Small machine shops that mark or inspect turned parts often keep a person standing at the machine just to load it. They need a six-axis robot arm that stands on a bench inside a guarded cell. It lifts gear rings of 85 mm outside diameter from a stack, puts them into a laser marker and stacks them again. It should take out a finished ring and put in a blank on one visit. We sell automation to such shops from a catalogue.

The arm works one shift a day in a dry but dusty room, and the shop's own fitter looks after it. The price belongs in the middle of the market: accuracy matters, but a premium arm won't sell here. A separate cabinet, already designed, holds the controller and power supplies.

| Need | Target or limit |
|---|---|
| Volume | 150 a year |
| Payload, gripper included | 3 kg centred 80 mm beyond the tool face; 5 kg at most, centred at 30 mm |
| Reach, tool pointing straight down | at least 750 mm from the turning axis, at the arm's best height |
| Turn about the base | at least 320° |
| Joint speeds, base to tool | 240, 100, 190, 770, 470, 640 °/s |
| Repeatability | ±0.1 mm |
| Running into the end of the base's turn | no damage at full speed, stretched out with 5 kg |
| Power cut | every joint holds |
| Mass with gripper | at most 65 kg |
| Foot, socket included | within 480 x 480 mm; four M10 bolts on a 440 mm circle |
| Tool face | ISO 9409-1-31.5-4-M5 |
| Supply | 48 V and 24 V through one plug; air at 6 bar |
| Sealing | IP54 |

## Design

**Reach and what it weighs**

With the tool pointing down, the wrist centre itself has to get out to 750 mm. I take 385 mm from shoulder to elbow and 428 mm from elbow to wrist, with the forearm's roll axis 34 mm above the elbow. The elbow stops short of straight, so the two lengths meet at about 18° and span 804 mm. The shoulder stands 37 mm ahead of the turning axis, which makes 841 mm.

At the elbow, 5 kg centred 30 mm beyond the tool face gives 5 × 9.81 × 0.52 = 26 N m. Forearm and wrist add about 14 N m. I rate the elbow at 55 N m, with 100 N m at peak, and the shoulder at 90 and 115 N m. At the wrist, 3 kg gives 3 × 9.81 × 0.142 = 4.2 N m and 5 kg gives 4.5 N m, so roll and bend are rated at 5 N m.

**Getting torque to the elbow without a motor there**

Strain-wave gears at each joint would be compact, but a set of them pushes the arm toward a premium price. Toothed belts suit the price and the shop's fitter. One stage can't do it: a ratio of 37 on an 18-tooth pinion would need a wheel of 666 teeth. So shoulder and elbow get three belts each, for 37 and 22.2.

A motor at the elbow weighs 2.8 kg with brake and encoder, and costs the shoulder 2.8 × 9.81 × 0.385 = 10.6 N m before it lifts anything. Both large arm motors therefore lie low in the turning housing.

A last belt running straight to the joint then looks simplest. I allow a 5 mm pitch belt 40 N per mm of width, and a fifth more for under a second: 1280 and 1536 N at 32 mm wide. The elbow's 64-tooth wheel has a radius of 50.9 mm, so 100 N m would pull 1960 N. The shoulder's 80-tooth wheel would see 1800 N. Both fail. A four-bar linkage after the last belt adds at least 1.28 at the elbow and 1.2 at the shoulder, which brings the pulls down to 1530 and 1505 N.

At the shoulder, two cranks of 138 mm pull two couplers, and these pull levers of 165 mm on the arm. The angle between coupler and lever never falls below 41°. At the elbow, a crank disc on the shoulder axis moves two C-shaped links. They drive a pin guided by relay links, and two rods of 321 mm run on to the elbow's tail. The elbow's crank reacts on the housing, so the shoulder drive is spared much of the forearm's moment. Standing at full reach with 5 kg, I estimate 910 N in its last belt.

Play is treated differently in the two linkages. The elbow has its own encoder, so polymer bushes with 0.04 mm on hardened pins are acceptable. The shoulder has none, so its couplers run on ball bearings with both rings tight.

**Turning, and running out of turn**

One crossed roller bearing, 80 x 165 x 22 mm, carries the housing, and its bore takes the cables. A pinion walks round a fixed wheel of 120 teeth; two belts give 16. Stretched out with 5 kg the inertia is about 8 kg m², so the 58 N m peak reaches 240°/s in about 0.6 s. The belt then pulls 58 / 0.0955 = 607 N, against 720 N allowed for its 18 mm.

Five cables twist by 176° each way along about 510 mm, or 345° a metre; I buy cable made for 360°.

At full speed that inertia carries ½ × 8 × 4.19² = 70 J. A rigid stop would put this into the bearing and belts. Instead a steel dog swings between two polyurethane pads. I estimate 9° of overrun and 6 kN at the dog, and ½ × 6000 × 0.165 × 0.157 = 78 J covers it.

**Forearm and wrist**

A 57 mm stepper in the elbow body drives the roll through two belts, for 8. Another in the forearm drives the bend, for 9.1. The last joint has to swing between the fork's prongs, 56 mm apart, so a 42 mm stepper with a 10:1 planetary gearbox sits in line behind the tool flange. Two set screws at right angles take the play out of its key.

Two pneumatic grippers stand side by side, one for the blank and one for the finished ring. Open, the fingers pass 88 mm; shut, their notches span 80 mm. Customers will want other rings, so the fingers are printed, in solid PETG.

**Plates rather than castings**

At 150 a year, castings for housing, arm and forearm would each need patterns and would still have to be bored. I build from 6061 plate, routed or milled, with the bearing seats bored, and dowels to line up the plates of housing, elbow body and forearm. Each cheek of the housing is two 10 mm plates on posts, with two of its three belts between them and the first outside, under the cover. The arm is two 8 mm plates with a web. Skins are mostly 1 mm 5052 sheet, laser cut and rolled or bent where needed.

Cranks, levers and crank disc are 7075. In a crank hub, 96 N m on about 10 mm of key flank 3 mm high is roughly 230 MPa, close to the yield of 6061. Shafts and link pins are 42CrMo4.

**Building and servicing it**

The base is built first: bearing, fixed wheel, end stop. The turntable gets its motor and both belts before the bridge closes the countershaft, and then drops onto the hub. Linkages, elbow body and arm are built from the middle outward, closed by the inner plates and the deck, and set on the walls. Belts, outer plates and motors follow, then the forearm round the wrist.

With a side cover off, the first belt is free, and a key reaches the second belt's idler through holes in the first wheel. But the brakes sit on the motors, so a joint drops once its belt is off. The arm and the elbow's crank each need a locking pin into the housing, to be sized for 70 and 40 / 1.28 = 31 N m. The large motors' plugs lie under a hatch. The price of this layout is that the two turning belts change only with the housing lifted off; for that it needs eyes for a hoist.

**Check against the brief**

- Payload: to be tested. By calculation the last belts stay within my allowance, but the elbow's has almost nothing left at peak (1530 of 1536 N). The bend's pulls 282 N at peak, over its 252 N working pull but inside the short-term fifth. The allowances need confirming with the belt maker. The press fit that takes half the shoulder's torque across to the undriven crank is unproved too.
- Reach: met, 841 mm. Turn: met, 352°.
- Speeds: to be tested. Several motors run near 1000 rpm, where a stepper on 48 V has lost much of its torque.
- Repeatability: to be tested. Only the elbow is measured at the joint; elsewhere belt stretch goes unseen.
- End of turn: to be tested; the 6 kN is an estimate. The elbow's own stop is weaker, and its sleeves and seats must be inspected after a crash at full speed. Roll, bend and flange have no hard stops of their own.
- Power cut: met by calculation, except at the roll. Each motor has a brake. The shoulder's holds 2.5 × 37 × 1.2 = 111 N m against about 70 standing, the elbow's 71 against 40. The roll's margin is the thinnest: 0.7 × 8 = 5.6 N m against 4.5. That is too little for a hanging load; a 1 N m brake holds 8, and its 262 N on the belt stays inside the short-term fifth; whether it fits between motor and encoder board is to be checked.
- Mass: my budget is 51 kg and the pieces add up to about 55 kg; met either way, to be weighed.
- Foot: met, 424 x 360 mm with the socket's lug, and 11 mm holes on the 440 mm circle.
- Supply: missed in one point. The arm's own 48 V and 24 V come through one socket, but the gripper valves' 24 V leads run outside with the air lines. They must move into the socket, where 44 of 46 poles are taken, and into the arm cable, which needs two more cores and lends them its 24 V return. From the elbow on they can stay with the air lines, as the flange turns.
- Tool face and rings: met. With this gripper and the flange turned, software must end the bend at 104° to keep the tool plate off the fork.
- Sealing: missed. The skins keep dust off the belts but have no gaskets, so this isn't IP54. It needs gaskets under skins and covers, and joint seals whose drag has to be worked out.
- A shift a day: belt and bush life to be tested. Price: not costed.

The model that follows has none of these changes yet. Its release waits for all of them: pins, hoist eyes and roll brake for people's safety, seals and valve leads for your brief.

design.py (build123d, millimetres) builds the pieces and their assembly, and ends with product, the parts list, where each made piece names the folder of its shop programs. Part 1 of 5:

FILE: design.py
"""Six-axis arm with belt drives, and four-bar linkages at shoulder and elbow."""

import math
from collections import defaultdict
from contextlib import contextmanager
from functools import partial
from typing import NamedTuple

from build123d import *


# ---------------------------------------------------------------- plane geometry

def polar(radius, angle, about=(0, 0)):
    return (about[0] + radius * math.cos(math.radians(angle)), about[1] + radius * math.sin(math.radians(angle)))


def heading(a, b):
    return math.degrees(math.atan2(b[1] - a[1], b[0] - a[0]))


def between(a, b):
    return (b[0] - a[0], b[1] - a[1])


def turned(point, angle):
    return polar(math.hypot(*point), heading((0, 0), point) + angle)


def crossing(a, ra, b, rb):
    """The pin that lies ra from a and rb from b, to the right of the line from a to b."""
    span = math.dist(a, b)
    return polar(ra, heading(a, b) - math.degrees(math.acos((span ** 2 + ra ** 2 - rb ** 2) / (2 * span * ra))), a)


def circle_of(count, radius, start=0):
    return [polar(radius, start + 360 * k / count) for k in range(count)]


def square_of(side, about=(0, 0)):
    return [(about[0] + i * side / 2, about[1] + j * side / 2) for i in (-1, 1) for j in (-1, 1)]


def rounded(corners, closed=False):
    """Lines and arcs along corners (x, y) or (x, y, radius)."""
    runs = []
    for k, corner in enumerate(corners):
        here, radius = corner[:2], corner[2] if len(corner) > 2 else 0
        if not radius:
            runs.append((here, None, here))
            continue
        arrive, leave = heading(corners[k - 1], here), heading(here, corners[(k + 1) % len(corners)])
        half = ((leave - arrive + 180) % 360 - 180) / 2
        reach, rise = radius * abs(math.tan(math.radians(half))), radius / math.cos(math.radians(half)) - radius
        runs.append((polar(-reach, arrive, here), polar(rise, arrive + half + math.copysign(90, half), here), polar(reach, leave, here)))
    return linked(runs, closed)


def linked(runs, closed):
    """Arcs (start, middle, end) with a line from each to the next."""
    edges = []
    for k, (start, middle, end) in enumerate(runs):
        if middle:
            edges.append(Edge.make_three_point_arc(start, middle, end))
        onward = runs[(k + 1) % len(runs)][0]
        if (closed or k < len(runs) - 1) and math.dist(end, onward) > 1e-4:
            edges.append(Edge.make_line(end, onward))
    return edges


def outline(*corners):
    return Face(Wire(rounded(corners, closed=True)))


def oblong(x0, y0, x1, y1, radius=0):
    return outline((x0, y0, radius), (x1, y0, radius), (x1, y1, radius), (x0, y1, radius))


def looped(*wheels):
    """The face inside a string drawn anticlockwise round wheels (centre, radius); a negative radius presses from outside."""
    normals = [heading(a, b) - math.degrees(math.acos((ra - rb) / math.dist(a, b))) for (a, ra), (b, rb) in zip(wheels, wheels[1:] + wheels[:1])]
    runs = []
    for (centre, radius), arrive, leave in zip(wheels, normals[-1:] + normals, normals):
        sweep = (leave - arrive) % 360 if radius > 0 else -((arrive - leave) % 360)
        runs.append(tuple(polar(radius, arrive + sweep * part, centre) for part in (0, 0.5, 1)))
    return Face(Wire(linked(runs, True)))


def shifted(corners, by):
    """The path that runs parallel to corners, by to their left."""
    out = []
    for k, corner in enumerate(corners):
        arrive = heading(corners[k - 1], corner) if k else heading(corner, corners[1])
        leave = heading(corner, corners[k + 1]) if k < len(corners) - 1 else arrive
        half = ((leave - arrive + 180) % 360 - 180) / 2
        radius = corner[2] - by * math.copysign(1, half) if corner[2:] and corner[2] else 0
        out.append((*polar(by / math.cos(math.radians(half)), arrive + half + 90, corner), radius))
    return out


def strip(path, thickness):
    """The section of a bent sheet, which lies to the left of path."""
    back = shifted(path, thickness)
    return outline(*path, *back[::-1])


def bent_bar(path, width):
    """A link of even width along path, with round ends."""
    right, left = shifted(path, -width / 2), shifted(path, width / 2)
    ends = [Edge.make_three_point_arc(right[k][:2], polar(width / 2, heading(path[j], path[k]), path[k]), left[k][:2]) for k, j in ((0, 1), (-1, -2))]
    return Face(Wire(rounded(right) + rounded(left) + ends))


def kinks(sketch):
    """The corners of a sketch's outline at which two edges don't run on smoothly."""
    edges = sketch.faces()[0].outer_wire().edges()
    ways = lambda v: [e.tangent_at(t) for e in edges for t in (0, 1) if (e @ t - Vector(v)).length < 1e-4]
    return [v for v in sketch.vertices() if len(ways(v)) == 2 and abs(ways(v)[0].dot(ways(v)[1])) < 0.999]


# ---------------------------------------------------------------- places and screws

NEAR, FAR = 1, -1
SIDES = (NEAR, FAR)
FLIP = Rot(180, 0, 0)


def on(spot, z, side=NEAR, angle=0):
    """A place z from the middle plane on that side, looking outward."""
    return Pos(*spot, side * z) * Rot(0, 0, angle) * (FLIP if side == FAR else Pos())


def under(spot, z):
    return Pos(*spot, z) * FLIP


def edgewise(spot, z, angle):
    """A place on an edge, looking out along angle in the plane."""
    return Location(Plane(origin=(*spot[:2], z), x_dir=(0, 0, 1), z_dir=(*polar(1, angle), 0)))


def both(spots, z):
    return [on(spot, z, side) for side in SIDES for spot in spots]


class Screws(NamedTuple):
    """A pattern of screws: each seat lies under a head and looks away from the work; grip is what the shank passes freely."""
    head: str
    size: int
    length: int
    grip: float
    seats: list

    @property
    def name(self):
        return f"{self.head} screw M{self.size}x{self.length}"

    def moved(self, place):
        return self._replace(seats=[place * seat for seat in self.seats])

    def only(self, *which):
        return self._replace(seats=[self.seats[k] for k in which])

    def side(self, side):
        half = len(self.seats) // 2
        return self._replace(seats=self.seats[:half] if side == NEAR else self.seats[half:])


# All screws, set screws and nuts go in with medium threadlocker.
BUTTON, SUNK, CAP, HEX = "Button", "Countersunk", "Cap", "Hexagon"
STANDARD = {BUTTON: "ISO7380", SUNK: "ISO10642", CAP: "ISO4762", HEX: "ISO4017"}
PITCH = {3: 0.5, 4: 0.7, 5: 0.8, 6: 1, 16: 1.5}
CLEARANCE = {3: 3.4, 4: 4.5, 5: 5.5, 6: 6.6}
COUNTERBORE = {3: 6.2, 4: 8, 5: 10, 6: 11}
CAP_HEAD = {3: 5.5, 4: 7, 5: 8.5, 6: 10}
HEX_KEY = {3: 2, 4: 2.5, 5: 3, 6: 4}
SPANNER = {3: 5.5, 4: 7, 5: 8, 6: 10}
SUNK_HEAD = 2.24          # times the thread
LEAD_IN = 0.4
EDGE_BREAK = 0.3          # of cut edges that a hand meets: by chamfer mill or tumbler, and on the rolled skins by brush, in the flat
# A ball bearing has one tight ring. On the belts' shafts and the tool flange it is the inner one (k6), and the outer one slides into an H7 seat;
# on the slow pivots it is the outer one (M7)
TIGHT, SLIDING = 0.01, 0.01
BONDED = 0.02                                         # the gap for retaining compound round the outer ring that hangs in the turntable

# Deep-groove ball bearings: bore, outside, width, outside of the inner ring
BEARINGS = {"688": (8, 16, 5, 10.6), "6801": (12, 21, 5, 14.9), "6001": (12, 28, 8, 17.1), "6804": (20, 32, 7, 23.8), "6805": (25, 37, 7, 28.8)}
# Parallel keys to DIN 6885 by shaft: width, height, depth in the shaft, depth in the hub
KEYS = {10: (3, 3, 1.8, 1.4), 12: (4, 4, 2.5, 1.8), 14: (5, 5, 3, 2.3), 16: (5, 5, 3, 2.3), 25: (8, 7, 4, 3.3)}
# E-clips to DIN 6799 by shaft: groove, outside, thickness
CLIPS = {12: (9, 18.5, 1.1)}
CLIP_PLAY, CLIP_LAND = 0.05, 1.8
# Circlip to DIN 471 for a shaft of 20: groove, outside, thickness, width of the groove
CIRCLIP = (19, 24, 1.2, 1.3)
# Set screws of the motors' pinions by shaft: thread and length, radius on which it bears, height above the pinion's first flange
SET_SCREWS = {8: (3, 3.5, -3), 14: (4, 7, 7.5)}
PINION_HUB = (14, 6)                                  # of the small pinions, whose teeth leave no room for the screw
# Toothed belts GT3, 5MGT and 3MGT, by pitch: pitch circle less tip circle, groove's mouth, belt's back; the grooves of bought pulleys are plain arcs
TEETH = {5: (1.14, 3.8, 1.8), 3: (0.76, 2.3, 1.2)}
# The 5MGT groove of the base wheel: root radius, depth, tip radius, and the width between the tip radii's centres
GROOVE_R, GROOVE_DEPTH, GROOVE_TIP_R, GROOVE_MOUTH = 1.55, 2, 0.5, 4.1
# Dowels to ISO 2338: diameter, length
CHEEK_DOWEL, DECK_DOWEL, WALL_DOWEL, ENCODER_PIN, STOP_PIN, TOOL_DOWEL = (12, 65), (5, 16), (4, 12), (6, 20), (8, 18), (5, 10)
DOG_PIN, TRAY_DOWEL, STOP_DOWEL = (12, 45), (8, 18), (6, 16)
# The dowels of buffer tray, end stop and nose wall are pressed into these (H7) and slide into their plates (F7); each hole lies within a zone of DOWEL_ZONE
DOWEL_PLAY, DOWEL_ZONE = 0.02, 0.03


def tips(teeth, pitch):
    return (teeth * pitch / math.pi - TEETH[pitch][0]) / 2


class Stepper(NamedTuple):
    frame: float
    length: float
    holes: float
    screw: int
    pilot: float
    shaft: int
    reach: float
    brake: tuple          # diameter, length
    encoder: tuple        # diameter, length, length of its socket

    @property
    def tail(self):
        return self.brake[1] + self.encoder[1]


# NEMA 34, 23 and 17
BIG_MOTOR = Stepper(86, 80, 69.6, 5, 73, 14, 32, (71, 19), (34, 10, 8))
ARM_MOTOR = Stepper(57, 54, 47.14, 4, 38.1, 8, 21, (48, 14), (34, 10, 8))
HAND_MOTOR = Stepper(42, 40, 31, 3, 22, 5, 14, (39, 14), (22, 11, 3.5))
MOTOR_FLANGE, MOTOR_TRAVEL, MOTOR_KEY, MOTOR_SOCKET = 11, 2, 20, 5
FLANGE_HOLE = {4: 5, 5: 5.5}                          # of a motor whose flange isn't tapped, by its screws

SKIN, LEAD_HOLE = 1, 7
GLAND_THREAD, GLAND_WALL, GLAND_D, GLAND_H, HOSE_D, WRIST_HOSE_D = 16, 5, 23, 28, 16, 13
SHAFT_D, COLLAR_D = 25, 29
SHAFT_JOURNAL = SHAFT_D - SLIDING
PIN_D, PIN_PLAY, PIN_PILOT, PRESS = 12, 0.04, 2, 0.04
BUSH_D, BUSH_L, BUSH_FLANGE_D, BUSH_FLANGE = 14, 7.9, 20, 1
LINK_T, PIN_CAP_T, END_WASHER_T = 6, 4, 5
IDLER_D, IDLER_HUB_D, IDLER_TRAVEL = {5: 30, 3: 20}, 16, 2      # by the belt's pitch
BOARD_SIZE, BOARD_T, BOARD_POST = (60, 44), 1.6, 8
BOARD_HOLES = [(x, y) for x in (-26, 26) for y in (-18, 18)]
TRUNK_SOCKET, ENCODER_SOCKETS, SWITCH_SOCKETS = (-15.5, -17), [(-14.5, 19), (0, 19), (14.5, 19), (27, 0)], [(x, -17) for x in (-3.5, 6.5, 16.5)]


# ---------------------------------------------------------------- base and axis 1 (z up from the table)

BASE_R, BASE_T = 180, 16
EAR_AT, EAR_R, EAR_HOLE = 220, 22, 11                 # four M10 bolts in the corners of a foot of 360 x 360, which only the socket's lug leaves
PLUG_ANGLE, PLUG_AT, PLUG_SIZE, PLUG_FLANGE = 135, 220, (43, 93, 29), 113      # bulkhead housing of size 16 B; its hood stands 12 clear of the turning covers
CHANNEL_W, CHANNEL_H, BASE_HOLE = 38, 11, 60
CHANNEL = Rot(0, 0, PLUG_ANGLE)
LANES = [(6.5, 6), (-0.5, 6), (-7.5, 6), (-14.5, 6), (14.5, 8)]      # each cable's place across the channel, and its diameter
CABLE_BEND = 28                                       # of these five, into the channel and out of it
CLAMP_AT, CLAMP_SIZE, CLAMP_Z, CLAMP_SQUEEZE = 150, (16, 60), (0.5, 8), 0.4
RING_R, RING_T, RING_TOP, RING_SWEEP = 172, 2, 61, 179.8
RING_SEAMS = {NEAR: 219, FAR: 39}                     # two halves, which come off to set the belts
RING_POSTS, RING_POST_SIZE = [RING_SEAMS[side] + angle for side in SIDES for angle in (4, 61, 119, 176)], (10, 16, 20)
RING_POST_AT = RING_R - RING_T - RING_POST_SIZE[0] / 2
TURN_RANGE = [-131, 221]
# The end stop stands in place of the two posts at the near seam, in the middle of the angle that axis 1 leaves out; the dog meets its blade 1 degree past the range
TURN_STOP = Rot(0, 0, sum(TURN_RANGE) / 2 + 180)
STOP_W, STOP_T, STOP_TOP = 76, 8, 47
# The dog is a lever between two polyurethane pads, in a tray under the turntable. Stretched out with 5 kg at full speed the robot brings 71 J:
# the dog then swings 25 degrees and squeezes a pad by 30 %, the axis runs on by 9 degrees, and the finger presses on the blade with 6 kN
DOG_AT, DOG_W, DOG_HUB_D, DOG_END, DOG_PLAY = 109, 12, 19, 155, 0.2
FINGER_REACH, DOG_FINGER_W, DOG_FINGER_Z = 169, 8, (37, 47)
PAD_AT, PAD_SIZE, PAD_SQUEEZE = (135, 43), (30, 25, 40), 0.3      # its middle in x and z; length, height, thickness
TRAY_Z, TRAY_FLOOR, TRAY_W, TRAY_R, TRAY_EAR_T = 22, 28, 124, 158.5, 10
TRAY_ROOM = DOG_W / 2 - PAD_SQUEEZE + PAD_SIZE[2]
TRAY_SPOTS, TRAY_DOWELS, TRAY_DOWEL_DEPTH = [(144, y) for y in (-59, 59)], [(128, y) for y in (-54, 54)], 8
STOP_DOWELS = [polar(RING_POST_AT, angle) for angle in (-7.5, 7.5)]
SLEW_BORE, SLEW_D, SLEW_H, SLEW_SPLIT, SLEW_Z = 80, 165, 22, 124, 14      # crossed roller ring RU124
SLEW_TOP, SLEW_SEAT = SLEW_Z + SLEW_H, SLEW_D + 0.15
SLEW_INNER_HOLES, SLEW_OUTER_HOLES = circle_of(10, 97 / 2, -72), circle_of(10, 148 / 2, 9)
BASE_TEETH, TURN_TEETH, TURN_PINION_TEETH = 120, 48, 20
BASE_WHEEL_Z, BASE_WHEEL_TOP, BASE_WHEEL_RIM, BASE_WHEEL_RECESS = 23, 40, 43, 180      # the motor's shaft ends in the recess
TABLE_R, TABLE_TOP, TABLE_T, TABLE_RIM, TABLE_REBATE, TABLE_HOLE = 180, 70, 12, 8, 166, 44
TABLE_Z = TABLE_TOP - TABLE_T
HUB_D, HUB_SPIGOT, HUB_PILOT = 110, 52, 3
TURN_MOTOR, TURN_SHAFT, TURN_BELT_W = (-52, -63), (0, -119), 18
TURN_BELT_WAY, TURN_NUT_Z = heading(TURN_SHAFT, TURN_MOTOR), TABLE_TOP - 4
MOTOR_PLATE_T = 4                                     # lifts the end of the motor's shaft 2 clear of the base wheel
TURN_MOTOR_Z = TABLE_TOP + MOTOR_PLATE_T
BRIDGE_Z, BRIDGE_TOP, BRIDGE_POST_D = 17, 23, 12
# One guide roller of the turn belt stands on the bridge, and the other on a rocker that swings on the third post. With the near ring half off,
# a key reaches the set screw that pushes the rocker; its travel, 4 degrees back and 7 on, takes up 5 mm of belt
ROCKER_AT, ROCKER_L, ROCKER_ANGLE, ROCKER_W, ROCKER_HUB = (76, -94), 44, 205, 20, 27
ROCKER = Pos(*ROCKER_AT) * Rot(0, 0, ROCKER_ANGLE)
BRIDGE_POSTS, GUIDE_ROLLERS = [(-53, -143), (53, -143), ROCKER_AT], [(-38, -107), polar(ROCKER_L, ROCKER_ANGLE, ROCKER_AT)]
JACK_AT, JACK_Z, JACK_SCREW, JACK_NUT = 21, 33, (6, 20), 3
JACK_LUG, JACK_LUG_W, JACK_LUG_TOP = (13, 23), 14, 40
TURN_PINION_Z, TURN_WHEEL_Z, TURN_RECESS, TURN_RELIEF, TURN_KEYS = 23.5, 45, 2, 1.5, (34, 53)      # the relief is in the turntable, over the motor's belt
TURN_BEARING_Z = TABLE_Z + TURN_RELIEF
RAIL_X, RAIL_Y, RAIL_W, RAIL_T = -144, 12, 12, 10
SENSOR_LEAD_X, SENSOR_LEAD_HOLE = -90, 8
SENSOR_D, SENSOR_PITCH, SENSOR_L, SENSOR_GAP, SENSOR_NUT, FLAG_HOLE = 5, 0.5, 20, 0.6, 2.5, 7
SENSOR_Z, SENSOR_TIP, LONG_SENSOR_L = 53, RING_R - 5 - SENSOR_GAP, 30
TURN_SENSOR = edgewise((-SENSOR_TIP, 0), SENSOR_Z, 180)
TABLE_CLAMP = Pos(-29, 60, TABLE_TOP)                 # it holds the turning end of the cables' loops
TABLE_LANES, TABLE_CLAMP_SIZE = [-7, 1, 9, 17, -16], (58, 12, 12)

SLEW_OUTER_SCREWS = Screws(SUNK, 5, 35, BASE_WHEEL_TOP - SLEW_Z, [on(p, BASE_WHEEL_TOP) for p in SLEW_OUTER_HOLES])
SLEW_INNER_SCREWS = Screws(SUNK, 5, 45, TABLE_TOP - SLEW_TOP, [on(p, TABLE_TOP) for p in SLEW_INNER_HOLES[:8]])      # two holes lie under the motor
RING_POST_SCREW = Screws(SUNK, 4, 25, BASE_T, [under((RING_POST_AT, 0), 0)])
RING_SCREW = Screws(BUTTON, 3, 8, RING_T, [edgewise((RING_R, 0), BASE_T + 16, 0)])
RING_POST_SCREWS, RING_SCREWS = (s._replace(seats=[Rot(0, 0, a) * s.seats[0] for a in RING_POSTS]) for s in (RING_POST_SCREW, RING_SCREW))
RING_POST_SCREWS = RING_POST_SCREWS.only(*range(1, len(RING_POSTS) - 1))
STOP_SCREWS = Screws(SUNK, 5, 25, BASE_T, [under(polar(RING_POST_AT, angle), 0) for angle in (-11.5, -3.5, 3.5, 11.5)])
TRAY_SCREWS = Screws(SUNK, 5, 20, TABLE_T, [on(p, TABLE_TOP) for p in TRAY_SPOTS])
TABLE_CLAMP_SCREWS = Screws(CAP, 3, 20, TABLE_CLAMP_SIZE[2], [on((x, 0), TABLE_CLAMP_SIZE[2]) for x in (-25, 25)])
# Both ring halves carry the same screw and nut. The near one is the reference flag, near the middle of the range; the far one lies outside the range
FLAG_SCREWS = Screws(BUTTON, 3, 5, RING_T, [edgewise(polar(RING_R, angle), SENSOR_Z, angle) for angle in RING_POSTS[::4]])
PLUG = CHANNEL * Pos(PLUG_AT, 0, BASE_T)
PLUG_SCREWS = Screws(CAP, 4, 12, 4, [on((x, y), 4) for x in (-16, 16) for y in (-51.5, 51.5)])
CLAMP_SCREWS = Screws(SUNK, 3, 12, CLAMP_Z[1] - CLAMP_Z[0], [under((CLAMP_AT, y), CLAMP_Z[0]) for y in (-24.5, 24.5)])
BRIDGE_TOP_SCREWS = Screws(SUNK, 5, 20, TABLE_T, [on(p, TABLE_TOP) for p in BRIDGE_POSTS])
BRIDGE_SCREWS = Screws(SUNK, 5, 16, BRIDGE_TOP - BRIDGE_Z, [under(p, BRIDGE_Z) for p in BRIDGE_POSTS])
RAIL_SCREWS = Screws(SUNK, 4, 16, RAIL_T, [under((RAIL_X, y), TABLE_Z - RAIL_T) for y in (-RAIL_Y, RAIL_Y)])
TURN_MOTOR_SCREWS = Screws(CAP, 5, 25, TURN_MOTOR_Z + MOTOR_FLANGE - TURN_NUT_Z, [on(p, TURN_MOTOR_Z + MOTOR_FLANGE, angle=TURN_BELT_WAY) for p in square_of(BIG_MOTOR.holes, TURN_MOTOR)])
ROLLER_SCREW = Screws(SUNK, 6, 18, BRIDGE_TOP - BRIDGE_Z, [under((0, 0), BRIDGE_Z - BRIDGE_TOP)])
JACK = ROCKER * edgewise((JACK_AT, JACK_LUG[1]), JACK_Z, 90)
# An idler stands on its plate, and is drawn tight from the other side through a slot along x.
IDLER_SCREW, SMALL_IDLER_SCREW = (Screws(CAP, size, length, 4, [under((0, 0), -4)]) for size, length in ((6, 16), (4, 12)))


# ---------------------------------------------------------------- housing (x rearward, y up from the turntable, z from the middle plane)

FRONT, REAR, TOP = -109, 121, 367
HOUSING_X = -(FRONT + REAR) / 2                       # it stands in the middle of the turntable
HOUSING = Location(Plane((HOUSING_X, 0, TABLE_TOP), x_dir=(1, 0, 0), z_dir=(0, -1, 0)))
SLOPE_FROM, SLOPE_ANGLE = 170, 18
SLOPE_TOP = REAR - (TOP - SLOPE_FROM) * math.tan(math.radians(SLOPE_ANGLE))
CHEEK_BACK = [(REAR, SLOPE_FROM, 60), (SLOPE_TOP, TOP, 43)]
CHEEK_FRONT = (FRONT, TOP, 39)
GAP, CHEEK_T, OUTER = 63.5, 10, 124                   # inner faces of the inner and outer plates
INNER_BACK, OUTER_FACE = GAP + CHEEK_T, OUTER + CHEEK_T
SIDE_FACE = OUTER_FACE + SKIN
WALL_T, DECK_Z, DECK_TOP, DECK_GROOVE = 12, 108, 120, 2
GROOVE_PLAY = 0.25                                    # on each side of an inner plate's foot, which its dowel and screws place in the deck's groove
WALL_X = (FRONT + WALL_T / 2, REAR - WALL_T / 2)
WRAP_SEAM = -66
REAR_WRAP = shifted([(REAR, 0), *CHEEK_BACK, (WRAP_SEAM + 0.2, TOP)], -SKIN)
FRONT_WRAP = shifted([(WRAP_SEAM - 0.2, TOP), CHEEK_FRONT, (FRONT, 0)], -SKIN)

SHOULDER = (-31, 303)
CRANK_AXIS, FIRST_AXIS, SECOND_AXIS = (12, 279), (-61, 248), (-4, 184)
MOTOR_AXIS = (61, 52)
DRIVEN_AXIS = {NEAR: CRANK_AXIS, FAR: SHOULDER}
PINION_TEETH, ELBOW_PINION_TEETH, FIRST_TEETH, FIRST_PINION_TEETH, SECOND_TEETH = 18, 24, 56, 22, 72
LAST_PINION_TEETH, LAST_TEETH = 22, {NEAR: 80, FAR: 64}
FIRST_BELT, SECOND_BELT, LAST_BELT = (137.5, 12), (110, 12), (75.5, 32)      # inner edge and width
FIRST_RECESS, SECOND_RECESS = 3, 1.5
FIRST_END, FIRST_TAIL_D, SECOND_SEAT_D = OUTER_FACE + FIRST_BELT[1] + 4 - FIRST_RECESS, 10, 14
# The second belt's idler slides across the radius of the first wheel; with the cover off, a key reaches its screw through any of that wheel's six holes
KEY_HOLES, KEY_HOLE_R, KEY_HOLE_D, SECOND_IDLER_ANGLE = 6, 35, 9, 18
SECOND_IDLER, LAST_IDLER = polar(KEY_HOLE_R, SECOND_IDLER_ANGLE, FIRST_AXIS), {NEAR: (-34, 207), FAR: (-38, 214)}      # on the spans that the arm's weight slackens
CRANK_KEY, LAST_KEY, LAST_PINION_KEY, SECOND_KEY = 20, 25, 28, 12      # lengths
TAPER_BUSH_D, TAPER_BUSH_L, WHEEL_WEB = 47, 25, 8     # of the last wheels
TAPER_BUSH_Z = LAST_BELT[0] + (LAST_BELT[1] - TAPER_BUSH_L) / 2
# The last belts are set by an eccentric in a round bore of the inner plate, which carries the idler's spigot
THROW, ECCENTRIC_D, ECCENTRIC_HEAD, IDLER_SPIGOT, LAST_IDLER_FOOT = 2, 18, (26, 4), (10, 4.5), 28
CHEEK_DOWELS, DECK_DOWEL_X, DECK_DOWEL_DEPTH = [(-80, 340), (85, 150)], 50, 6      # they keep the bearings of the four plates in line
CHEEK_DOWEL_DEPTH = (CHEEK_DOWEL[1] - OUTER + INNER_BACK) / 2
DECK_DOWELS = [edgewise((DECK_DOWEL_X, DECK_TOP - DECK_GROOVE), side * (GAP + CHEEK_T / 2), 90) for side in SIDES]
DECK_POCKET = 6.5                                     # over the turn motor's encoder
HATCH, HATCH_W, HATCH_LAP = (-55, 20), 80, 7          # in the deck, over the plugs of the three large motors
PLUG_L, PLUG_NOSE, MAIN_SOCKET_ANGLE = 18, 4, 135     # of the motors' plugs
PLUG_WAY = [(8, 85), (8, 140), (200, 140)]
CABLE_CLIPS, CABLE_CLIP_Z = [((-90, 180), 90), ((-90, 275), 90), ((-40, 334), 35)], 5      # they hold the arm cable against the far outer plate
ARM_SENSOR = polar(80, -115, SHOULDER)
CHEEK_CABLE_HOLES, CHEEK_CABLE_D = [edgewise((-80, DECK_TOP), side * 100, 90) for side in SIDES], 22

COVER_T, COVER_ROOM, SKIN_ROOM = 17, (47.5, 44), (16, 38)
COVER = [(-114, 325, 16), (-114, 226, 20), (10, 1, 16), (113, 1, 24), (113, 97, 30), (-10, 325, 22)]
COVER_SPOTS = [(-103, 318), (-14, 318), (28, 243), (66, 173), (107, 96), (107, 28), (17, 9), (-30, 81), (-67, 148), (-104, 221)]
CAP_D, CAP_H, CAP_SPIGOT = 56, 13, 50

# Posts between the plates of a cheek: a point on the outline, and the way it looks out
# Their backs slant to clear the shoulder's belt, and a rebate in each plate keeps them from turning
POST_BACK, POST_SCREW, POST_REBATE = [(-11.4, -17), (-4.2, 6)], (-5, -12.5), 1
POST_MIDDLE, POST_L = (INNER_BACK + OUTER) / 2, OUTER - INNER_BACK + 2 * POST_REBATE
POSTS = [((REAR, 147), 0), *((polar(s, 90 + SLOPE_ANGLE, (REAR, SLOPE_FROM)), SLOPE_ANGLE) for s in (20, 87, 154)),
         ((13, TOP), 90), ((-60, TOP), 90), ((FRONT, 321), 180), ((FRONT, 147), 180)]
POST_FRAMES = [Pos(*spot) * Rot(0, 0, angle) for spot, angle in POSTS]
POST_TURNS = [1, -1, 1, -1, -1, 1, -1, -1]            # the side on which the end screws lie
POST_ROWS = (INNER_BACK + 5.5, OUTER - 5.5)
POST_SPOTS = [tuple((frame * Pos(POST_SCREW[0], turn * POST_SCREW[1])).position)[:2] for frame, turn in zip(POST_FRAMES, POST_TURNS)]
SIDE_SPOTS = [(-99, 9), (-32, 9), (111, 9), *(tuple((frame * Pos(-10, 0)).position)[:2] for k, frame in enumerate(POST_FRAMES) if k != 6)]


def second_idler(side):
    return on(SECOND_IDLER, OUTER, side, SECOND_IDLER_ANGLE + 90) * FLIP


def last_idler(side, lying):
    return on(LAST_IDLER[side], INNER_BACK, lying, heading(SECOND_AXIS, DRIVEN_AXIS[side]))


def cable_clips(lying):
    return [on(spot, OUTER, lying, angle) * FLIP for spot, angle in CABLE_CLIPS]


def wrap_screws(posts, wall_x, angle):
    edges = [edgewise((wall_x, y), 0, angle) for y in (9, 78)] + [POST_FRAMES[k] * edgewise((SKIN, 0), 0, 0) for k in posts]
    return Screws(BUTTON, 3, 6, SKIN, [Pos(0, 0, side * z) * edge for side in SIDES for edge in edges for z in POST_ROWS])


REAR_WRAP_SCREWS, FRONT_WRAP_SCREWS = wrap_screws(range(6), REAR + SKIN, 0), wrap_screws((6, 7), FRONT - SKIN, 180)
SIDE_SKIN_SCREWS = Screws(BUTTON, 3, 6, SKIN, both(SIDE_SPOTS, SIDE_FACE))
COVER_SCREWS = Screws(BUTTON, 3, 25, COVER_T + 2 * SKIN, both(COVER_SPOTS, SIDE_FACE + COVER_T + SKIN))
INNER_POST_SCREWS = Screws(SUNK, 4, 20, CHEEK_T - POST_REBATE, [seat * FLIP for seat in both(POST_SPOTS, GAP)])
OUTER_SCREWS = Screws(SUNK, 4, 20, CHEEK_T, both(POST_SPOTS + [(x, y) for x in WALL_X for y in (45, 95)] + [(x, DECK_Z + 6) for x in (-70, 5, 80)], OUTER_FACE))
WALL_FEET = Screws(SUNK, 6, 25, TABLE_T, [edgewise((x, -TABLE_T), z, -90) for x in WALL_X for z in (-98, -35, 35, 98)])
DECK_SCREWS = Screws(SUNK, 4, 20, DECK_TOP - DECK_Z, [edgewise((x, DECK_TOP), z, 90) for x in WALL_X for z in (-48, 0, 48)])
EARTH_SCREWS = Screws(SUNK, 5, 20, DECK_TOP - DECK_Z, [edgewise((x, DECK_TOP), z, 90) for x, z in ((99, 0), (49, -51), (49, 51))])      # studs for earth leads
CHEEK_FEET = Screws(SUNK, 5, 25, DECK_TOP - DECK_GROOVE - DECK_Z, [edgewise((x, DECK_Z), side * (GAP + CHEEK_T / 2), -90) for side in SIDES for x in (-85, 5, 95)])
GAP_SCREWS = Screws(BUTTON, 3, 6, 0, [seat * FLIP for seat in both([(103.5, 184), (106, 148.5)], GAP)])
HATCH_SCREWS = Screws(BUTTON, 3, 6, SKIN, [edgewise((x, DECK_TOP + SKIN), side * (HATCH_W / 2 + 2), 90) for x in (HATCH[0] - 2, HATCH[1] + 2) for side in SIDES])
MOTOR_SCREWS = Screws(CAP, 5, 16, 5, both(square_of(BIG_MOTOR.holes, MOTOR_AXIS), OUTER + 5))
ECCENTRIC_SCREW = Screws(SUNK, 6, 18, CHEEK_T - IDLER_SPIGOT[1], [under((0, 0), -CHEEK_T)])
CABLE_CLIP_SCREW = Screws(BUTTON, 3, 6, 2, [on((0, 10), 2)])
HOUSING_BOARD = Location(Plane((FRONT + WALL_T, 56, -55), x_dir=(0, 0, 1), z_dir=(1, 0, 0)))

CHEEK_GLAND = edgewise((-24, TOP + SKIN), -109, 90)
GLAND_PLATE_T, GLAND_PLATE_EAR = 5, 16
GLAND_PLATE_SCREWS = Screws(BUTTON, 3, 10, GLAND_PLATE_T + SKIN, [on((0, y), GLAND_PLATE_T) for y in (-GLAND_PLATE_EAR, GLAND_PLATE_EAR)])
SERVICE = edgewise(polar(117, 90 + SLOPE_ANGLE, polar(SKIN, SLOPE_ANGLE, (REAR, SLOPE_FROM))), -97, SLOPE_ANGLE)
SERVICE_W, SERVICE_H, SERVICE_PORT = 52, 16, 24
SERVICE_SCREWS = Screws(SUNK, 3, 20, SERVICE_H + SKIN, [on(p, SERVICE_H) for p in square_of(35)])


# ---------------------------------------------------------------- upper arm (origin on the shoulder axis, y along the arm)

LEAN, ARM_L = 10, 385
ARM = HOUSING * Pos(*SHOULDER) * Rot(0, 0, LEAN)
SHOULDER_RANGE = [-16 - LEAN, 86 - LEAN]
ARM_IN, ARM_T, ARM_FOOT_R, ARM_HEAD_R = 47, 8, 54, 34
ARM_OUT = ARM_IN + ARM_T
ARM_TAPER = math.degrees(math.asin((ARM_FOOT_R - ARM_HEAD_R) / ARM_L))
SLOT_R, SLOT_W, LOBE_W = math.dist(SHOULDER, CRANK_AXIS), 33, 88       # the crank shaft's way through the arm
SLOT_FROM, SLOT_SWEEP = heading(SHOULDER, CRANK_AXIS) - LEAN - SHOULDER_RANGE[1], SHOULDER_RANGE[1] - SHOULDER_RANGE[0]
WEB_X, WEB_FROM, WEB_TO, WEB_GROOVE, WEB_WINDOW = (-8, 4), 100, 315, 1.5, (179, 26)
RELIEF_HOLES = [(8, y + step) for y in (153, 191, 229, 268, 308) for step in (-3, 3)] + [(-21, y + step) for y in (158, 349) for step in (-3, 3)]
ARM_LINE, ARM_LINE_DEPTH, ARM_SLOT = [(-21, 135), (-21, 358)], 0.4, [((-1, 335), 2), ((8, 335), 2)]      # on the inner faces
ARM_SKIN_FROM, HEAD_DROP, HEAD_T, ARM_CAP_D, ARM_CAP_T = 45, 62, 8, 54, 4
HEAD_FACE = ARM_OUT + HEAD_T + SKIN
ENCODER_BOX_T, ENCODER_DROP, ARM_CABLE_HOLE = 22, 78, (0, -42)


def arm_edge(y):
    """Half the arm's depth at y."""
    return (ARM_FOOT_R - y * math.sin(math.radians(ARM_TAPER))) / math.cos(math.radians(ARM_TAPER))


WEB_SPOTS = [(sum(WEB_X) / 2, y) for y in (115, 215, 272)]
WEB_SCREWS = Screws(SUNK, 5, 16, ARM_T - WEB_GROOVE, both(WEB_SPOTS, ARM_OUT))
WEB_FACE_SCREW = Screws(BUTTON, 3, 6, 0, [edgewise((WEB_X[1], 247), -40, 0)])
ARM_SKIN_SCREWS = Screws(BUTTON, 3, 6, SKIN, both([(-29, 315), (29, 315), (-35, 207), (36, 180), (-40, 98), (-36, 70)], ARM_OUT + SKIN))
ARM_FRONT_SCREWS = Screws(BUTTON, 3, 6, SKIN, [edgewise(polar(SKIN, 180 - ARM_TAPER, (-arm_edge(y), y)), side * (ARM_IN + ARM_T / 2), 180 - ARM_TAPER) for side in SIDES for y in (84, 190, 300)])
ARM_FLAG_SCREW = Screws(BUTTON, 3, 6, 0, [on(turned(between(SHOULDER, ARM_SENSOR), -LEAN + 6), ARM_OUT)])
ARM_SENSOR_Z = ARM_OUT + 1.7 + SENSOR_GAP             # over the head of that screw
HEAD = Pos(0, ARM_L)
HEAD_SCREWS = Screws(SUNK, 5, 16, HEAD_T, both([(-25, -23), (25, -23), (-15, -52), (15, -52)], ARM_OUT + HEAD_T))
HEAD_SPOTS = [(0, 30), (-28, -42), (28, -42)]
HEAD_SKIN_SCREWS = Screws(BUTTON, 3, 6, SKIN, [on(p, HEAD_FACE) for p in HEAD_SPOTS])
ARM_CAP_SCREWS = Screws(SUNK, 3, 10, ARM_CAP_T + SKIN, [on(p, HEAD_FACE + ARM_CAP_T) for p in circle_of(4, 22, 45)])
ENCODER_BOX_SCREWS = Screws(BUTTON, 3, 30, ENCODER_BOX_T + 2 * SKIN, [on(p, HEAD_FACE + ENCODER_BOX_T + SKIN, FAR) for p in HEAD_SPOTS])
ENCODER_SET_SCREW = edgewise(polar(6, 135), 4.5, 135)  # locks the disc on its pin with the index at mid range
JOINT_ENCODER_SCREWS = Screws(BUTTON, 3, 8, 2 + SKIN, [on(p, 2) for p in circle_of(2, 22, 45)])


# ---------------------------------------------------------------- linkages (pins in the housing's plane)

PITCH_DOWN = 21.5                                     # of the forearm
ELBOW_AT = polar(ARM_L, 90 + LEAN, SHOULDER)
ELBOW_RANGE = [end - (PITCH_DOWN - LEAN) for end in (-67, 42)]
LEVER_L, LEVER_ANGLE, LEVER_TIP_R, LEVER_ROOT, LEVER_BOLT_R = 165, -15.5, 15, 67, 80
CRANK_L, CRANK_HUB_R, CRANK_TIP_R, COUPLER_L, COUPLER_W = 138, 19.5, 14, 190, 30
CRANK_HUB_AT, DISC_HUB_D = (2.5, 0), 42               # the crank's hub lies off centre to clear the rods
TAIL_PIN, ROD_L, ROD_W, RELAY_W = (162, 16), 321, 28, 25
RELAY_AT, RELAY_L = (-5, 49), 160                     # the pivot lies ahead of the arm's centre line, so that the rods clear the cranks' hubs up to the elbow's stop
DISC_L, DISC_T, DISC_HUB, C_LINK_L, C_LINK_W = 97, 10, 6, 148, 27
C_LINK_Z, RELAY_Z, ROD_Z, ROD_T, CRANK_Z, CRANK_T, CRANK_HUB, COUPLER_Z, LEVER_Z = 6, 14, 21, 8, 20, 9, 15, 30, 37
CRANK_PIN_D, PIN_BODY_D = 14, 18
# The shoulder has no joint encoder, so its couplers run on ball bearings with both rings tight, which takes up their play
# The play of the elbow's polymer bushes lies inside the loop that its joint encoder closes.
COUPLER_SEAT = COUPLER_Z + LINK_T - BEARINGS["6801"][2]

PIN_A = polar(LEVER_L, LEVER_ANGLE, SHOULDER)                          # lever to coupler
PIN_B = crossing(CRANK_AXIS, CRANK_L, PIN_A, COUPLER_L)                # coupler to crank
PIN_T = polar(math.hypot(*TAIL_PIN), heading((0, 0), TAIL_PIN) + PITCH_DOWN, ELBOW_AT)      # elbow's tail to rods
PIN_R = polar(math.hypot(*RELAY_AT), heading((0, 0), RELAY_AT) + LEAN, SHOULDER)      # relay links to arm
PIN_P = crossing(PIN_R, RELAY_L, PIN_T, ROD_L)                         # rods to relay links and C links
PIN_Q = crossing(SHOULDER, DISC_L, PIN_P, C_LINK_L)                    # C links to crank disc
COUPLER_KNEE, RELAY_KNEE = (-58, -66, 90), (16, 81, 40)      # from pins A and R, with radius
C_LINK_KNEE = (12, -105, 50)
DISC_CENTRE, DISC_R, DISC_SLOT = (54, 30), 51, [((53, 38), 10), ((57, -40), 13)]
CRANK_ANGLE = heading(CRANK_AXIS, PIN_B)

LEVER = Rot(0, 0, LEVER_ANGLE - LEAN)
LEVER_SPOTS = [polar(LEVER_BOLT_R, a) for a in (-20, 0, 20)]
LEVER_SCREWS = Screws(SUNK, 6, 18, ARM_T, both(LEVER_SPOTS, ARM_OUT))
LEVER_PIN_SCREWS = Screws(SUNK, 5, 16, LINK_T - PIN_PILOT, both([(LEVER_L, 0)], LEVER_Z + LINK_T))
ROD_PIN_SCREWS = Screws(SUNK, 5, 16, ROD_T - PIN_PILOT, both([(0, 0)], ROD_Z + ROD_T))
RELAY_STUB_SCREWS = Screws(SUNK, 6, 18, ARM_T - PIN_PILOT, both([RELAY_AT], ARM_OUT))
PIN_CAP_SCREW = Screws(SUNK, 5, 12, PIN_CAP_T, [on((0, 0), PIN_CAP_T)])
END_SCREW = Screws(SUNK, 6, 18, END_WASHER_T, [on((0, 0), END_WASHER_T)])


# ---------------------------------------------------------------- elbow body (origin on the elbow axis, x toward the tail)

ELBOW = HOUSING * Pos(*ELBOW_AT) * Rot(0, 0, PITCH_DOWN)
ELBOW_IN, ELBOW_T, ELBOW_LUG_R, ROLL_Y = 34, 8, 30, 34
ELBOW_OUT = ELBOW_IN + ELBOW_T
ELBOW_FACE = ELBOW_OUT + SKIN
NOSE_FOOT, NOSE_TOP, BLOCK_TOP, BLOCK_FOOT, TAIL_TOP, TAIL_END = (-113, SKIN), (-90, 101), (-18, 101), (-23, 68), 68, (153, 52)
TAIL_PATH = [TAIL_END, (126, TAIL_TOP, 30), (*BLOCK_FOOT, 3.5), BLOCK_TOP]
TAIL_SKIN_PATH = shifted([*TAIL_PATH[:-1], polar(0.5, heading(BLOCK_TOP, BLOCK_FOOT), BLOCK_TOP)], -SKIN)
LID_T, LID_BOSS, LID_BOSS_H = 4, (-88, -34, -62, -2), 13      # the hollow boss under the gland turns its leads to the far side
# The nose wall holds all four bearings of the roll drive, and every wheel is overhung behind it. With lid and tail skin off, the motor lifts out of its wall
# and both belts come off toward the tail. The rear bearing locates the roll shaft; the front one floats, preloaded by a wave washer
COUNTER_Y, ROLL_MOTOR_Y, ROLL_IDLER = 78, 34.5, (22, -38)      # the idler of the last belt is placed from the roll axis
NOSE_WALL, MOTOR_WALL, NOSE_BOSS, NOSE_BOSS_D, RETAINER_T = (-88, -68), (-34, -26), -108, 44, 2
WAVE_WASHER, WAVE_ROOM, WAVE_SQUEEZE = (31, 36.5, 0.4), 2, 0.3      # inside, outside and sheet; it is 3.2 high when free
COUNTER_COLLAR, COUNTER_SEAT_D, COUNTER_PRESS, COUNTER_KEY = 2, 10, 0.02, 10      # of both small countershafts; their seats are r6 in the wheels' H7 bores
ROLL_FLANGE, ROLL_FLANGE_D = (-117, -109), 48
ROLL_WHEEL_X, ROLL_FIRST_X, ROLL_SEAT_D, DRAW_GAP = -63.5, -46, 16, 1
SMALL_MOTOR_TEETH, SMALL_PINION_TEETH, ROLL_FIRST_TEETH, ROLL_TEETH, BEND_FIRST_TEETH, BEND_TEETH = 16, 20, 40, 64, 56, 52
SMALL_BELT, WIDE_BELT = 9, 12                         # first and last belts of roll and bend
SMALL_WHEEL, WIDE_WHEEL = SMALL_BELT + 3, WIDE_BELT + 3      # over the flanges
ROLL_PINION_X, ROLL_WASHER_X = ROLL_WHEEL_X - 1, ROLL_WHEEL_X + WIDE_BELT + 1 - END_WASHER_T
ROLL_KEY_X, ROLL_COUNTER_KEYS = -62.5, (-57, -42)
TAIL_BLOCK, TAIL_FLOOR, TAIL_RECESS = (56, 112), 9, (70, 20, 4)
STUB_FLANGE_D, STUB_FLANGE_T = 48, 5
ELBOW_GLAND, BLOCK_GLAND = on((-44, 74), ELBOW_FACE, FAR), edgewise((-75, NOSE_TOP[1] + LID_T + LID_BOSS_H), -14, 90)
ELBOW_BOARD = Location(Plane((81, TAIL_FLOOR, 0), x_dir=(0, 0, 1), z_dir=(0, 1, 0)))
ELBOW_CABLE_HOLE = (48, -14)
# The leads pass the belts in a closed way: down a notch of the nose wall, and along the groove of a guard on the far plate
LEAD_NOTCH_X, GUARD_T, GUARD_FOOT, GUARD_WALL, GUARD_ROOF, GUARD_FLOOR_END = -79, 11, 63.5, 2, 83, -47
SWITCH_LEAD_HOLE = (72, -27, 6.5)                     # y, z and diameter
ROLL_SENSOR_R, ROLL_FLAG_R, ROLL_SENSOR_ANGLE = 25, 24, 225
# A hardened, sleeved pin in each side of the elbow body runs in a groove of the arm plate, whose ends are its stops, 1 degree past the range
STOP_PIN_AT, STOP_SLEEVE_D, STOP_GROOVE, STOP_OVERRUN = (0, 25), 12, (12.5, 5.5), 0.5
ELBOW_DOWELS = [(sum(NOSE_WALL) / 2, y) for y in (22, 46)]

BLOCK_SPOTS = [(x, 88) for x in (-83, -30, -59)]      # the row of screw heads that the skins leave free
WALL_SPOTS = [BLOCK_SPOTS[0], *((sum(NOSE_WALL) / 2, y) for y in (10, 58)), *((sum(MOTOR_WALL) / 2, y) for y in (20, 48))]
UPPER_SPOTS = {NEAR: BLOCK_SPOTS[1:2], FAR: BLOCK_SPOTS[1:]}      # into the motor wall's ear, and into the lead guard
BLOCK_SKIN_SCREW = Screws(BUTTON, 3, 6, SKIN, [on(BLOCK_SPOTS[2], ELBOW_FACE)])
ELBOW_WALL_SCREWS = Screws(SUNK, 4, 16, ELBOW_T, both(WALL_SPOTS + [(TAIL_BLOCK[1] - 4, y) for y in (14, 54)], ELBOW_OUT))
STUB_SCREWS = Screws(SUNK, 4, 12, STUB_FLANGE_T, [seat * FLIP for seat in both(circle_of(4, 18, 45), ELBOW_IN - STUB_FLANGE_T)])
TAIL_PIN_SCREWS = Screws(SUNK, 5, 16, ELBOW_T - PIN_PILOT, both([TAIL_PIN], ELBOW_OUT))
ELBOW_SKIN_SCREWS = Screws(BUTTON, 3, 6, SKIN, both([(-99, 12), (-36, 55), (26, 58), (88, 58), (143, 49), (88, 12), (-50, 88), (170, 11)], ELBOW_FACE))
ELBOW_EDGES = [side * (ELBOW_IN + ELBOW_T / 2) for side in SIDES]
NOSE_ANGLE = heading(NOSE_FOOT, NOSE_TOP)
NOSE_SCREWS = Screws(BUTTON, 3, 6, SKIN, [edgewise(polar(SKIN, NOSE_ANGLE + 90, polar(s, NOSE_ANGLE, NOSE_FOOT)), z, NOSE_ANGLE + 90) for s in (24, 72) for z in ELBOW_EDGES])
BELLY_SCREWS = Screws(BUTTON, 3, 6, SKIN, [edgewise((x, 0), z, -90) for x in (-106, 46, 100) for z in ELBOW_EDGES])
CHIN_SCREWS = Screws(BUTTON, 3, 6, SKIN, [edgewise((-104, 0), z, -90) for z in (-12, 12)])
TAIL_SKIN_SCREWS = Screws(BUTTON, 3, 6, SKIN, [edgewise((x, TAIL_TOP + SKIN), z, 90) for x in (5, 100) for z in ELBOW_EDGES])
TIE_MOUNTS = [edgewise((x, TAIL_TOP + SKIN), ELBOW_EDGES[0], 90) for x in (84, 113)]      # for the spiral wrap
TIE_MOUNT_SCREWS = Screws(BUTTON, 3, 8, 2 + SKIN, [place * Pos(0, 0, 2) for place in TIE_MOUNTS])
LID_SCREWS = Screws(BUTTON, 3, 10, LID_T, [edgewise((x, NOSE_TOP[1] + LID_T), z, 90) for x in (-71, -42) for z in ELBOW_EDGES])

ROLL_MOTOR_SCREWS = Screws(CAP, 4, 20, MOTOR_FLANGE, [edgewise((MOTOR_WALL[1] + MOTOR_FLANGE, y), z, 0) for y, z in square_of(ARM_MOTOR.holes, (ROLL_MOTOR_Y, 0))])
RETAINER_SCREWS = Screws(BUTTON, 3, 8, RETAINER_T, [edgewise((NOSE_WALL[1] + RETAINER_T, y), z, 0) for y, z in ((16, -17), (16, 17), (58, 0), (96.5, 0))])


def upper_screws(side, lying):
    return Screws(SUNK, 4, 16, ELBOW_T, [on(spot, ELBOW_OUT, lying) for spot in UPPER_SPOTS[side]])


def axial(x, y=ROLL_Y, angle=0):
    """A place on the roll axis or its countershaft, looking toward the tail."""
    return edgewise((x, y), 0, angle)


ROLL_IDLER_FOOT = axial(NOSE_WALL[1] + RETAINER_T) * on(ROLL_IDLER, 0, angle=-25)
ROLL_IDLER_GRIP = NOSE_WALL[1] + RETAINER_T - NOSE_WALL[0]
ROLL_IDLER_SCREW = Screws(CAP, 4, 30, ROLL_IDLER_GRIP, [under((0, 0), -ROLL_IDLER_GRIP)])      # its key goes through a hole in the nose skin
ROLL_SENSOR = polar(ROLL_SENSOR_R, ROLL_SENSOR_ANGLE)


# ---------------------------------------------------------------- forearm (origin at the wrist centre, x toward the elbow)

FOREARM_L = 428
FOREARM = ELBOW * Pos(-FOREARM_L, ROLL_Y)
FORK_IN, FORK_T, FORK_R, FORK_END = 28, 8, 33, FOREARM_L + ROLL_FLANGE[0]
FORK_OUT = FORK_IN + FORK_T
FORK_TOP = FORK_R + SKIN
FORK_WALL, ROOT_WALL = (142, 150), (FORK_END - 12, FORK_END)
FLANK_T, TIP_FACE, MID_FACE = 2, 52, 57
FLANK = [(FORK_END, FORK_OUT + FLANK_T + 0.2), (262, MID_FACE, 7), (172, MID_FACE, 7), (152, TIP_FACE, 4), (-FORK_TOP, TIP_FACE)]      # in plan
FORK_SEAM = 12
BELLY = [(FORK_SEAM, FORK_TOP), (-FORK_TOP, FORK_TOP, FORK_TOP), (-FORK_TOP, -FORK_TOP, FORK_TOP), (FORK_END, -FORK_TOP)]
BEND_MOTOR, BEND_COUNTER, BEND_IDLER = (235, 0), (169, 0), (105, -12)
BEND_SENSOR = edgewise((139.6, 13), 15, 180)          # a screw of the wrist's lid passes it
BEND_WHEEL_Z = FORK_OUT + 0.5
BEND_PINION_Z = BEND_WHEEL_Z - 1                      # its first flange lies in a recess of the fork plate
BEND_KEY_Z = BEND_WHEEL_Z + SMALL_WHEEL / 2
WRIST_CAP_D, WRIST_CAP_T = 50, 3
HOSE_BOX, HOSE_BOX_W, HOSE_BOX_TOP = (194, 242), 36, 72
HOSE_BOX_HOLE, HOSE_BOX_HOLE_D = 204, 12
TOP_GLAND, FORWARD_GLAND = edgewise((220, HOSE_BOX_TOP), 0, 90), edgewise((HOSE_BOX[0], 53), 0, 180)
TIP_SPACERS = [(0, 29.5), (0, -29.5), (-29.5, 0), (40, 29.5), (69, 29.5), (72, -29.5), (94, 26), (140, 29.5), (140, -29.5)]
MID_SPACERS = [(226, 29.5), (226, -29.5)]
FORK_DOWELS = [(sum(FORK_WALL) / 2, 0), (sum(ROOT_WALL) / 2, 12)]      # they keep the bearings of both prongs in line

FORK_SCREWS = Screws(SUNK, 4, 16, FORK_T, both([(sum(FORK_WALL) / 2, y) for y in (-20, 20)] + [(sum(ROOT_WALL) / 2, y) for y in (-24, 0, 24)], FORK_OUT))
# Root wall and nose wall carry the forearm by friction on their side plates. Their screws, and all others of that size, are of class 10.9 and tightened to 3.4 N m
HIGH_TENSILE = {FORK_SCREWS.name, ELBOW_WALL_SCREWS.name}
ROOT_SCREWS = Screws(CAP, 4, 20, ROOT_WALL[1] - ROOT_WALL[0], [edgewise((ROOT_WALL[0], y), z, 180) for y, z in circle_of(6, 19)])
BEND_MOTOR_SCREWS = Screws(CAP, 4, 12, FORK_T, [on(p, FORK_OUT, FAR) for p in square_of(ARM_MOTOR.holes, BEND_MOTOR)])
FLANK_SCREWS = Screws(BUTTON, 3, 6, FLANK_T, [on(p, z, side) for side in SIDES for spots, z in ((TIP_SPACERS, TIP_FACE), (MID_SPACERS, MID_FACE)) for p in spots])
FORK_EDGES = [side * (FORK_IN + FORK_T / 2) for side in SIDES]
FORK_BELLY_SCREWS = Screws(BUTTON, 3, 5, SKIN, [edgewise((x, -FORK_TOP), z, -90) for x in (18, 84, 158, 237, 290) for z in FORK_EDGES])
FORK_TOP_SCREWS = Screws(BUTTON, 3, 6, SKIN, [edgewise((x, FORK_TOP), z, 90) for x in (22, 158, 290) for z in FORK_EDGES])
HOSE_BOX_SCREWS = Screws(BUTTON, 3, 6, SKIN, [edgewise((x, FORK_R), z, -90) for x in (HOSE_BOX[0] + 5, HOSE_BOX[1] - 5) for z in (-14, 14)])
WRIST_CAP_SCREWS = Screws(SUNK, 3, 5, WRIST_CAP_T, [on(p, TIP_FACE + WRIST_CAP_T) for p in circle_of(3, 19, 60)])


# ---------------------------------------------------------------- wrist (origin at the wrist centre, y along the tool's axis)

BEND = 71
WRIST = FOREARM * Rot(0, 0, 90 - BEND)
WRIST_IN, WRIST_CHEEK_T, WRIST_BACK, WRIST_FRONT, WRIST_TAIL, BLOCK_FROM, BLOCK_TO = 22, 5, -26, 42, -135, -28, 50
WRIST_OUT = WRIST_IN + WRIST_CHEEK_T
WRIST_NOSE = [(WRIST_FRONT, 18, 12), (24, BLOCK_TO, 4), (WRIST_BACK, BLOCK_TO, 4)]
WRIST_STUB_D, WRIST_FLANGE_D, WRIST_COLLAR_D, BEND_SEAT_D = 20, 40, 23, 16
GEARBOX_L, GEARBOX_PILOT, GEARBOX_HOLES, REAR_BEARING_Y = 40, 35, circle_of(4, 25, 45), -22
GEARBOX_SHAFT, GEARBOX_REACH, GEARBOX_KEY = 10, 23, 14
# Two set screws at right angles lock the flange on the gearbox's shaft, so that the key has no play; a key reaches them through the wrist block
FLANGE_LOCK, FLANGE_LOCK_Y, LOCK_PLUG = (4, 5), -11, (5, 5)
FLANGE_LOCKS = [edgewise((-WRIST_STUB_D / 2, FLANGE_LOCK_Y), 0, 180), on((0, FLANGE_LOCK_Y), WRIST_STUB_D / 2)]
LOCK_PLUG_SEAT = edgewise((WRIST_BACK, FLANGE_LOCK_Y), 0, 180)
FLANGE_END, FLANGE_SENSOR_Y, SENSOR_STEP = -25.5, -7, (24, 4, 5.5)
FLANGE_SENSOR = edgewise((WRIST_STUB_D / 2 + SENSOR_GAP, FLANGE_SENSOR_Y), 0, 180)
FLANGE_Y, FLANGE_D, FLANGE_T, FLANGE_RECESS, FLANGE_CIRCLE = 62, 40, 10, 20, 31.5      # ISO 9409-1-31.5-4-M5
WRIST_BOX, WRIST_BOX_W, WRIST_BOX_T = (-72, -32), 40, 24
HOOD_HOLE, HOOD_HOLE_D = edgewise((WRIST_FRONT, sum(WRIST_BOX) / 2 - 6), 0, 0), 14
WRIST_GLAND = edgewise((WRIST_FRONT + WRIST_BOX_T / 2, WRIST_BOX[1]), 0, 90)

WRIST_STUB_SCREWS = Screws(SUNK, 3, 10, WRIST_CHEEK_T, both([(x, y) for x in (-7, 7) for y in (-14, 14)], WRIST_OUT))
WRIST_CHEEK_SCREWS = Screws(SUNK, 3, 10, WRIST_CHEEK_T, both([(34, 11), (0, 33), (38, -88), (-15, -129.5), (31, -129.5)], WRIST_OUT))
GEARBOX_SCREWS = Screws(CAP, 3, 35, 30, [edgewise((x, BLOCK_FROM + 30), z, 90) for x, z in GEARBOX_HOLES])
WRIST_LID_SCREWS = Screws(BUTTON, 3, 6, SKIN, [edgewise((x, WRIST_TAIL - SKIN), z, -90) for x in (-7, 23) for z in (-15, 15)])
HOOD_SCREW = Screws(BUTTON, 3, 6, 0, [edgewise((WRIST_FRONT, -114), -15, 0)])
CHEEK_PLUGS = both([(-11, -76)], WRIST_OUT)           # set screws close these holes over the gearbox's clamp
WRIST_BOX_SCREWS = Screws(SUNK, 3, 30, WRIST_BOX_T, [edgewise((WRIST_FRONT + WRIST_BOX_T, sum(WRIST_BOX) / 2), z, 0) for z in (-15.5, 15.5)])


# ---------------------------------------------------------------- double gripper (origin on the flange, z along the tool's axis)

TOOL = WRIST * Location(Plane((0, FLANGE_Y, 0), x_dir=(1, 0, 0), z_dir=(0, 1, 0)))
TOOL_PLATE, TOOL_W, TOOL_T = (-58, 100), 44, 8
GRIPPERS, GRIPPER_SIZE = (-20, 80), (30, 52, 24)      # short enough to swing between the prongs of the fork
VALVES, VALVE_SIZE = (-47, 52), (18, 36, 24)
JAW_SIZE, JAW_AT, JAW_STROKE, JAW_SINK = (12, 20, 10), 17, 6, 6
JAW_TOP = GRIPPER_SIZE[2] + JAW_SIZE[2] - JAW_SINK
FINGER_W, FINGER_FOOT, WASHER_SIZE = 20, 14, (4.3, 9, 0.8)
# Open, the lips pass a ring of 88; shut, the notches span 80
FINGER = [(-10, 0), (39, 0, 8), (39, 96, 5), (30, 96), (27, 82), (29, 79), (29, 68), (19, 58), (19, 52), (23, 46), (23, 25), (12, FINGER_FOOT), (-10, FINGER_FOOT)]

TOOL_SCREWS = Screws(SUNK, 5, 16, TOOL_T, [on(p, TOOL_T) for p in circle_of(4, FLANGE_CIRCLE / 2, 45)])
GRIPPER_SCREWS = Screws(CAP, 3, 25, GRIPPER_SIZE[2] - 5, [on(p, GRIPPER_SIZE[2] - 5) for p in ((-11, -18.5), (11, 18.5))])
VALVE_SCREWS = Screws(CAP, 3, 25, VALVE_SIZE[2] - 5, [on((0, y), VALVE_SIZE[2] - 5) for y in (-13, 13)])
FINGER_SCREWS = Screws(BUTTON, 4, 20, FINGER_FOOT + WASHER_SIZE[2], [on((0, y), FINGER_FOOT + WASHER_SIZE[2]) for y in (-5, 5)])


# ---------------------------------------------------------------- features, for use inside BuildPart

HANGING = (Align.CENTER, Align.CENTER, Align.MAX)
CUT = Mode.SUBTRACT
PLAN = Location(Plane.XZ)                             # a link seen from above: x, z; it extrudes along -y
ACROSS = edgewise((0, 0), 0, 0)                       # a link seen from its end: z, -y; it extrudes along x


def slab(face, z0, z1, mode=Mode.ADD, place=Pos()):
    """face, extruded from z0 to z1 along the z of place."""
    extrude(place * Pos(0, 0, z0) * face, z1 - z0, dir=Plane(place).z_dir, mode=mode)


def disc(diameter, spot=(0, 0)):
    return Face(Wire.make_circle(diameter / 2, Plane((*spot, 0))))


def holes(places, diameter, depth, start=0):
    """Round holes that go in from each place, from start to depth."""
    with Locations(*[place * Pos(0, 0, -start) for place in places]):
        Cylinder(diameter / 2, depth - start, align=HANGING, mode=CUT)


def sink(places, mouth, diameter):
    with Locations(*places):
        Cone(diameter / 2, mouth / 2, (mouth - diameter) / 2, align=HANGING, mode=CUT)


def clear(*patterns, sunk=0):
    """Clearance holes, with countersinks where the heads ask for them, or counterbores sunk deep."""
    for screws in patterns:
        holes(screws.seats, CLEARANCE[screws.size], screws.grip + 0.2, start=-1)
        if screws.head == SUNK:
            sink(screws.seats, SUNK_HEAD * screws.size, CLEARANCE[screws.size])
        if sunk:
            holes(screws.seats, COUNTERBORE[screws.size], 0, start=-sunk)


def tap(*patterns, through=0):
    """Tapped holes, which go three pitches past the tips, or through that much metal."""
    for screws in patterns:
        holes(screws.seats, screws.size, screws.grip + through if through else screws.length + 3 * PITCH[screws.size], start=screws.grip - 0.2)


def slotted(screws, angle, travel, sunk=0):
    """Slots in which a motor slides along angle to tension its belt."""
    for seat in screws.seats:
        ends = [polar(way * travel, angle) for way in (-1, 1)]
        slab(looped(*[(end, CLEARANCE[screws.size] / 2) for end in ends]), -screws.grip, 0, CUT, seat)
        if sunk:
            slab(looped(*[(end, COUNTERBORE[screws.size] / 2) for end in ends]), 0, sunk, CUT, seat)


def bore(places, diameter, depth):
    """A fitting bore with its lead-in."""
    holes(places, diameter, depth)
    sink(places, diameter + 2 * LEAD_IN, diameter)


def seat(bearing, places, relief, sunk=0, tight=TIGHT):
    """A bearing's seat; its shoulder touches the outer ring only, and the room behind it is relief deep."""
    _, outside, width, _ = BEARINGS[bearing]
    bore(places, outside - tight, width + sunk)
    holes(places, outside - 3, width + sunk + relief)
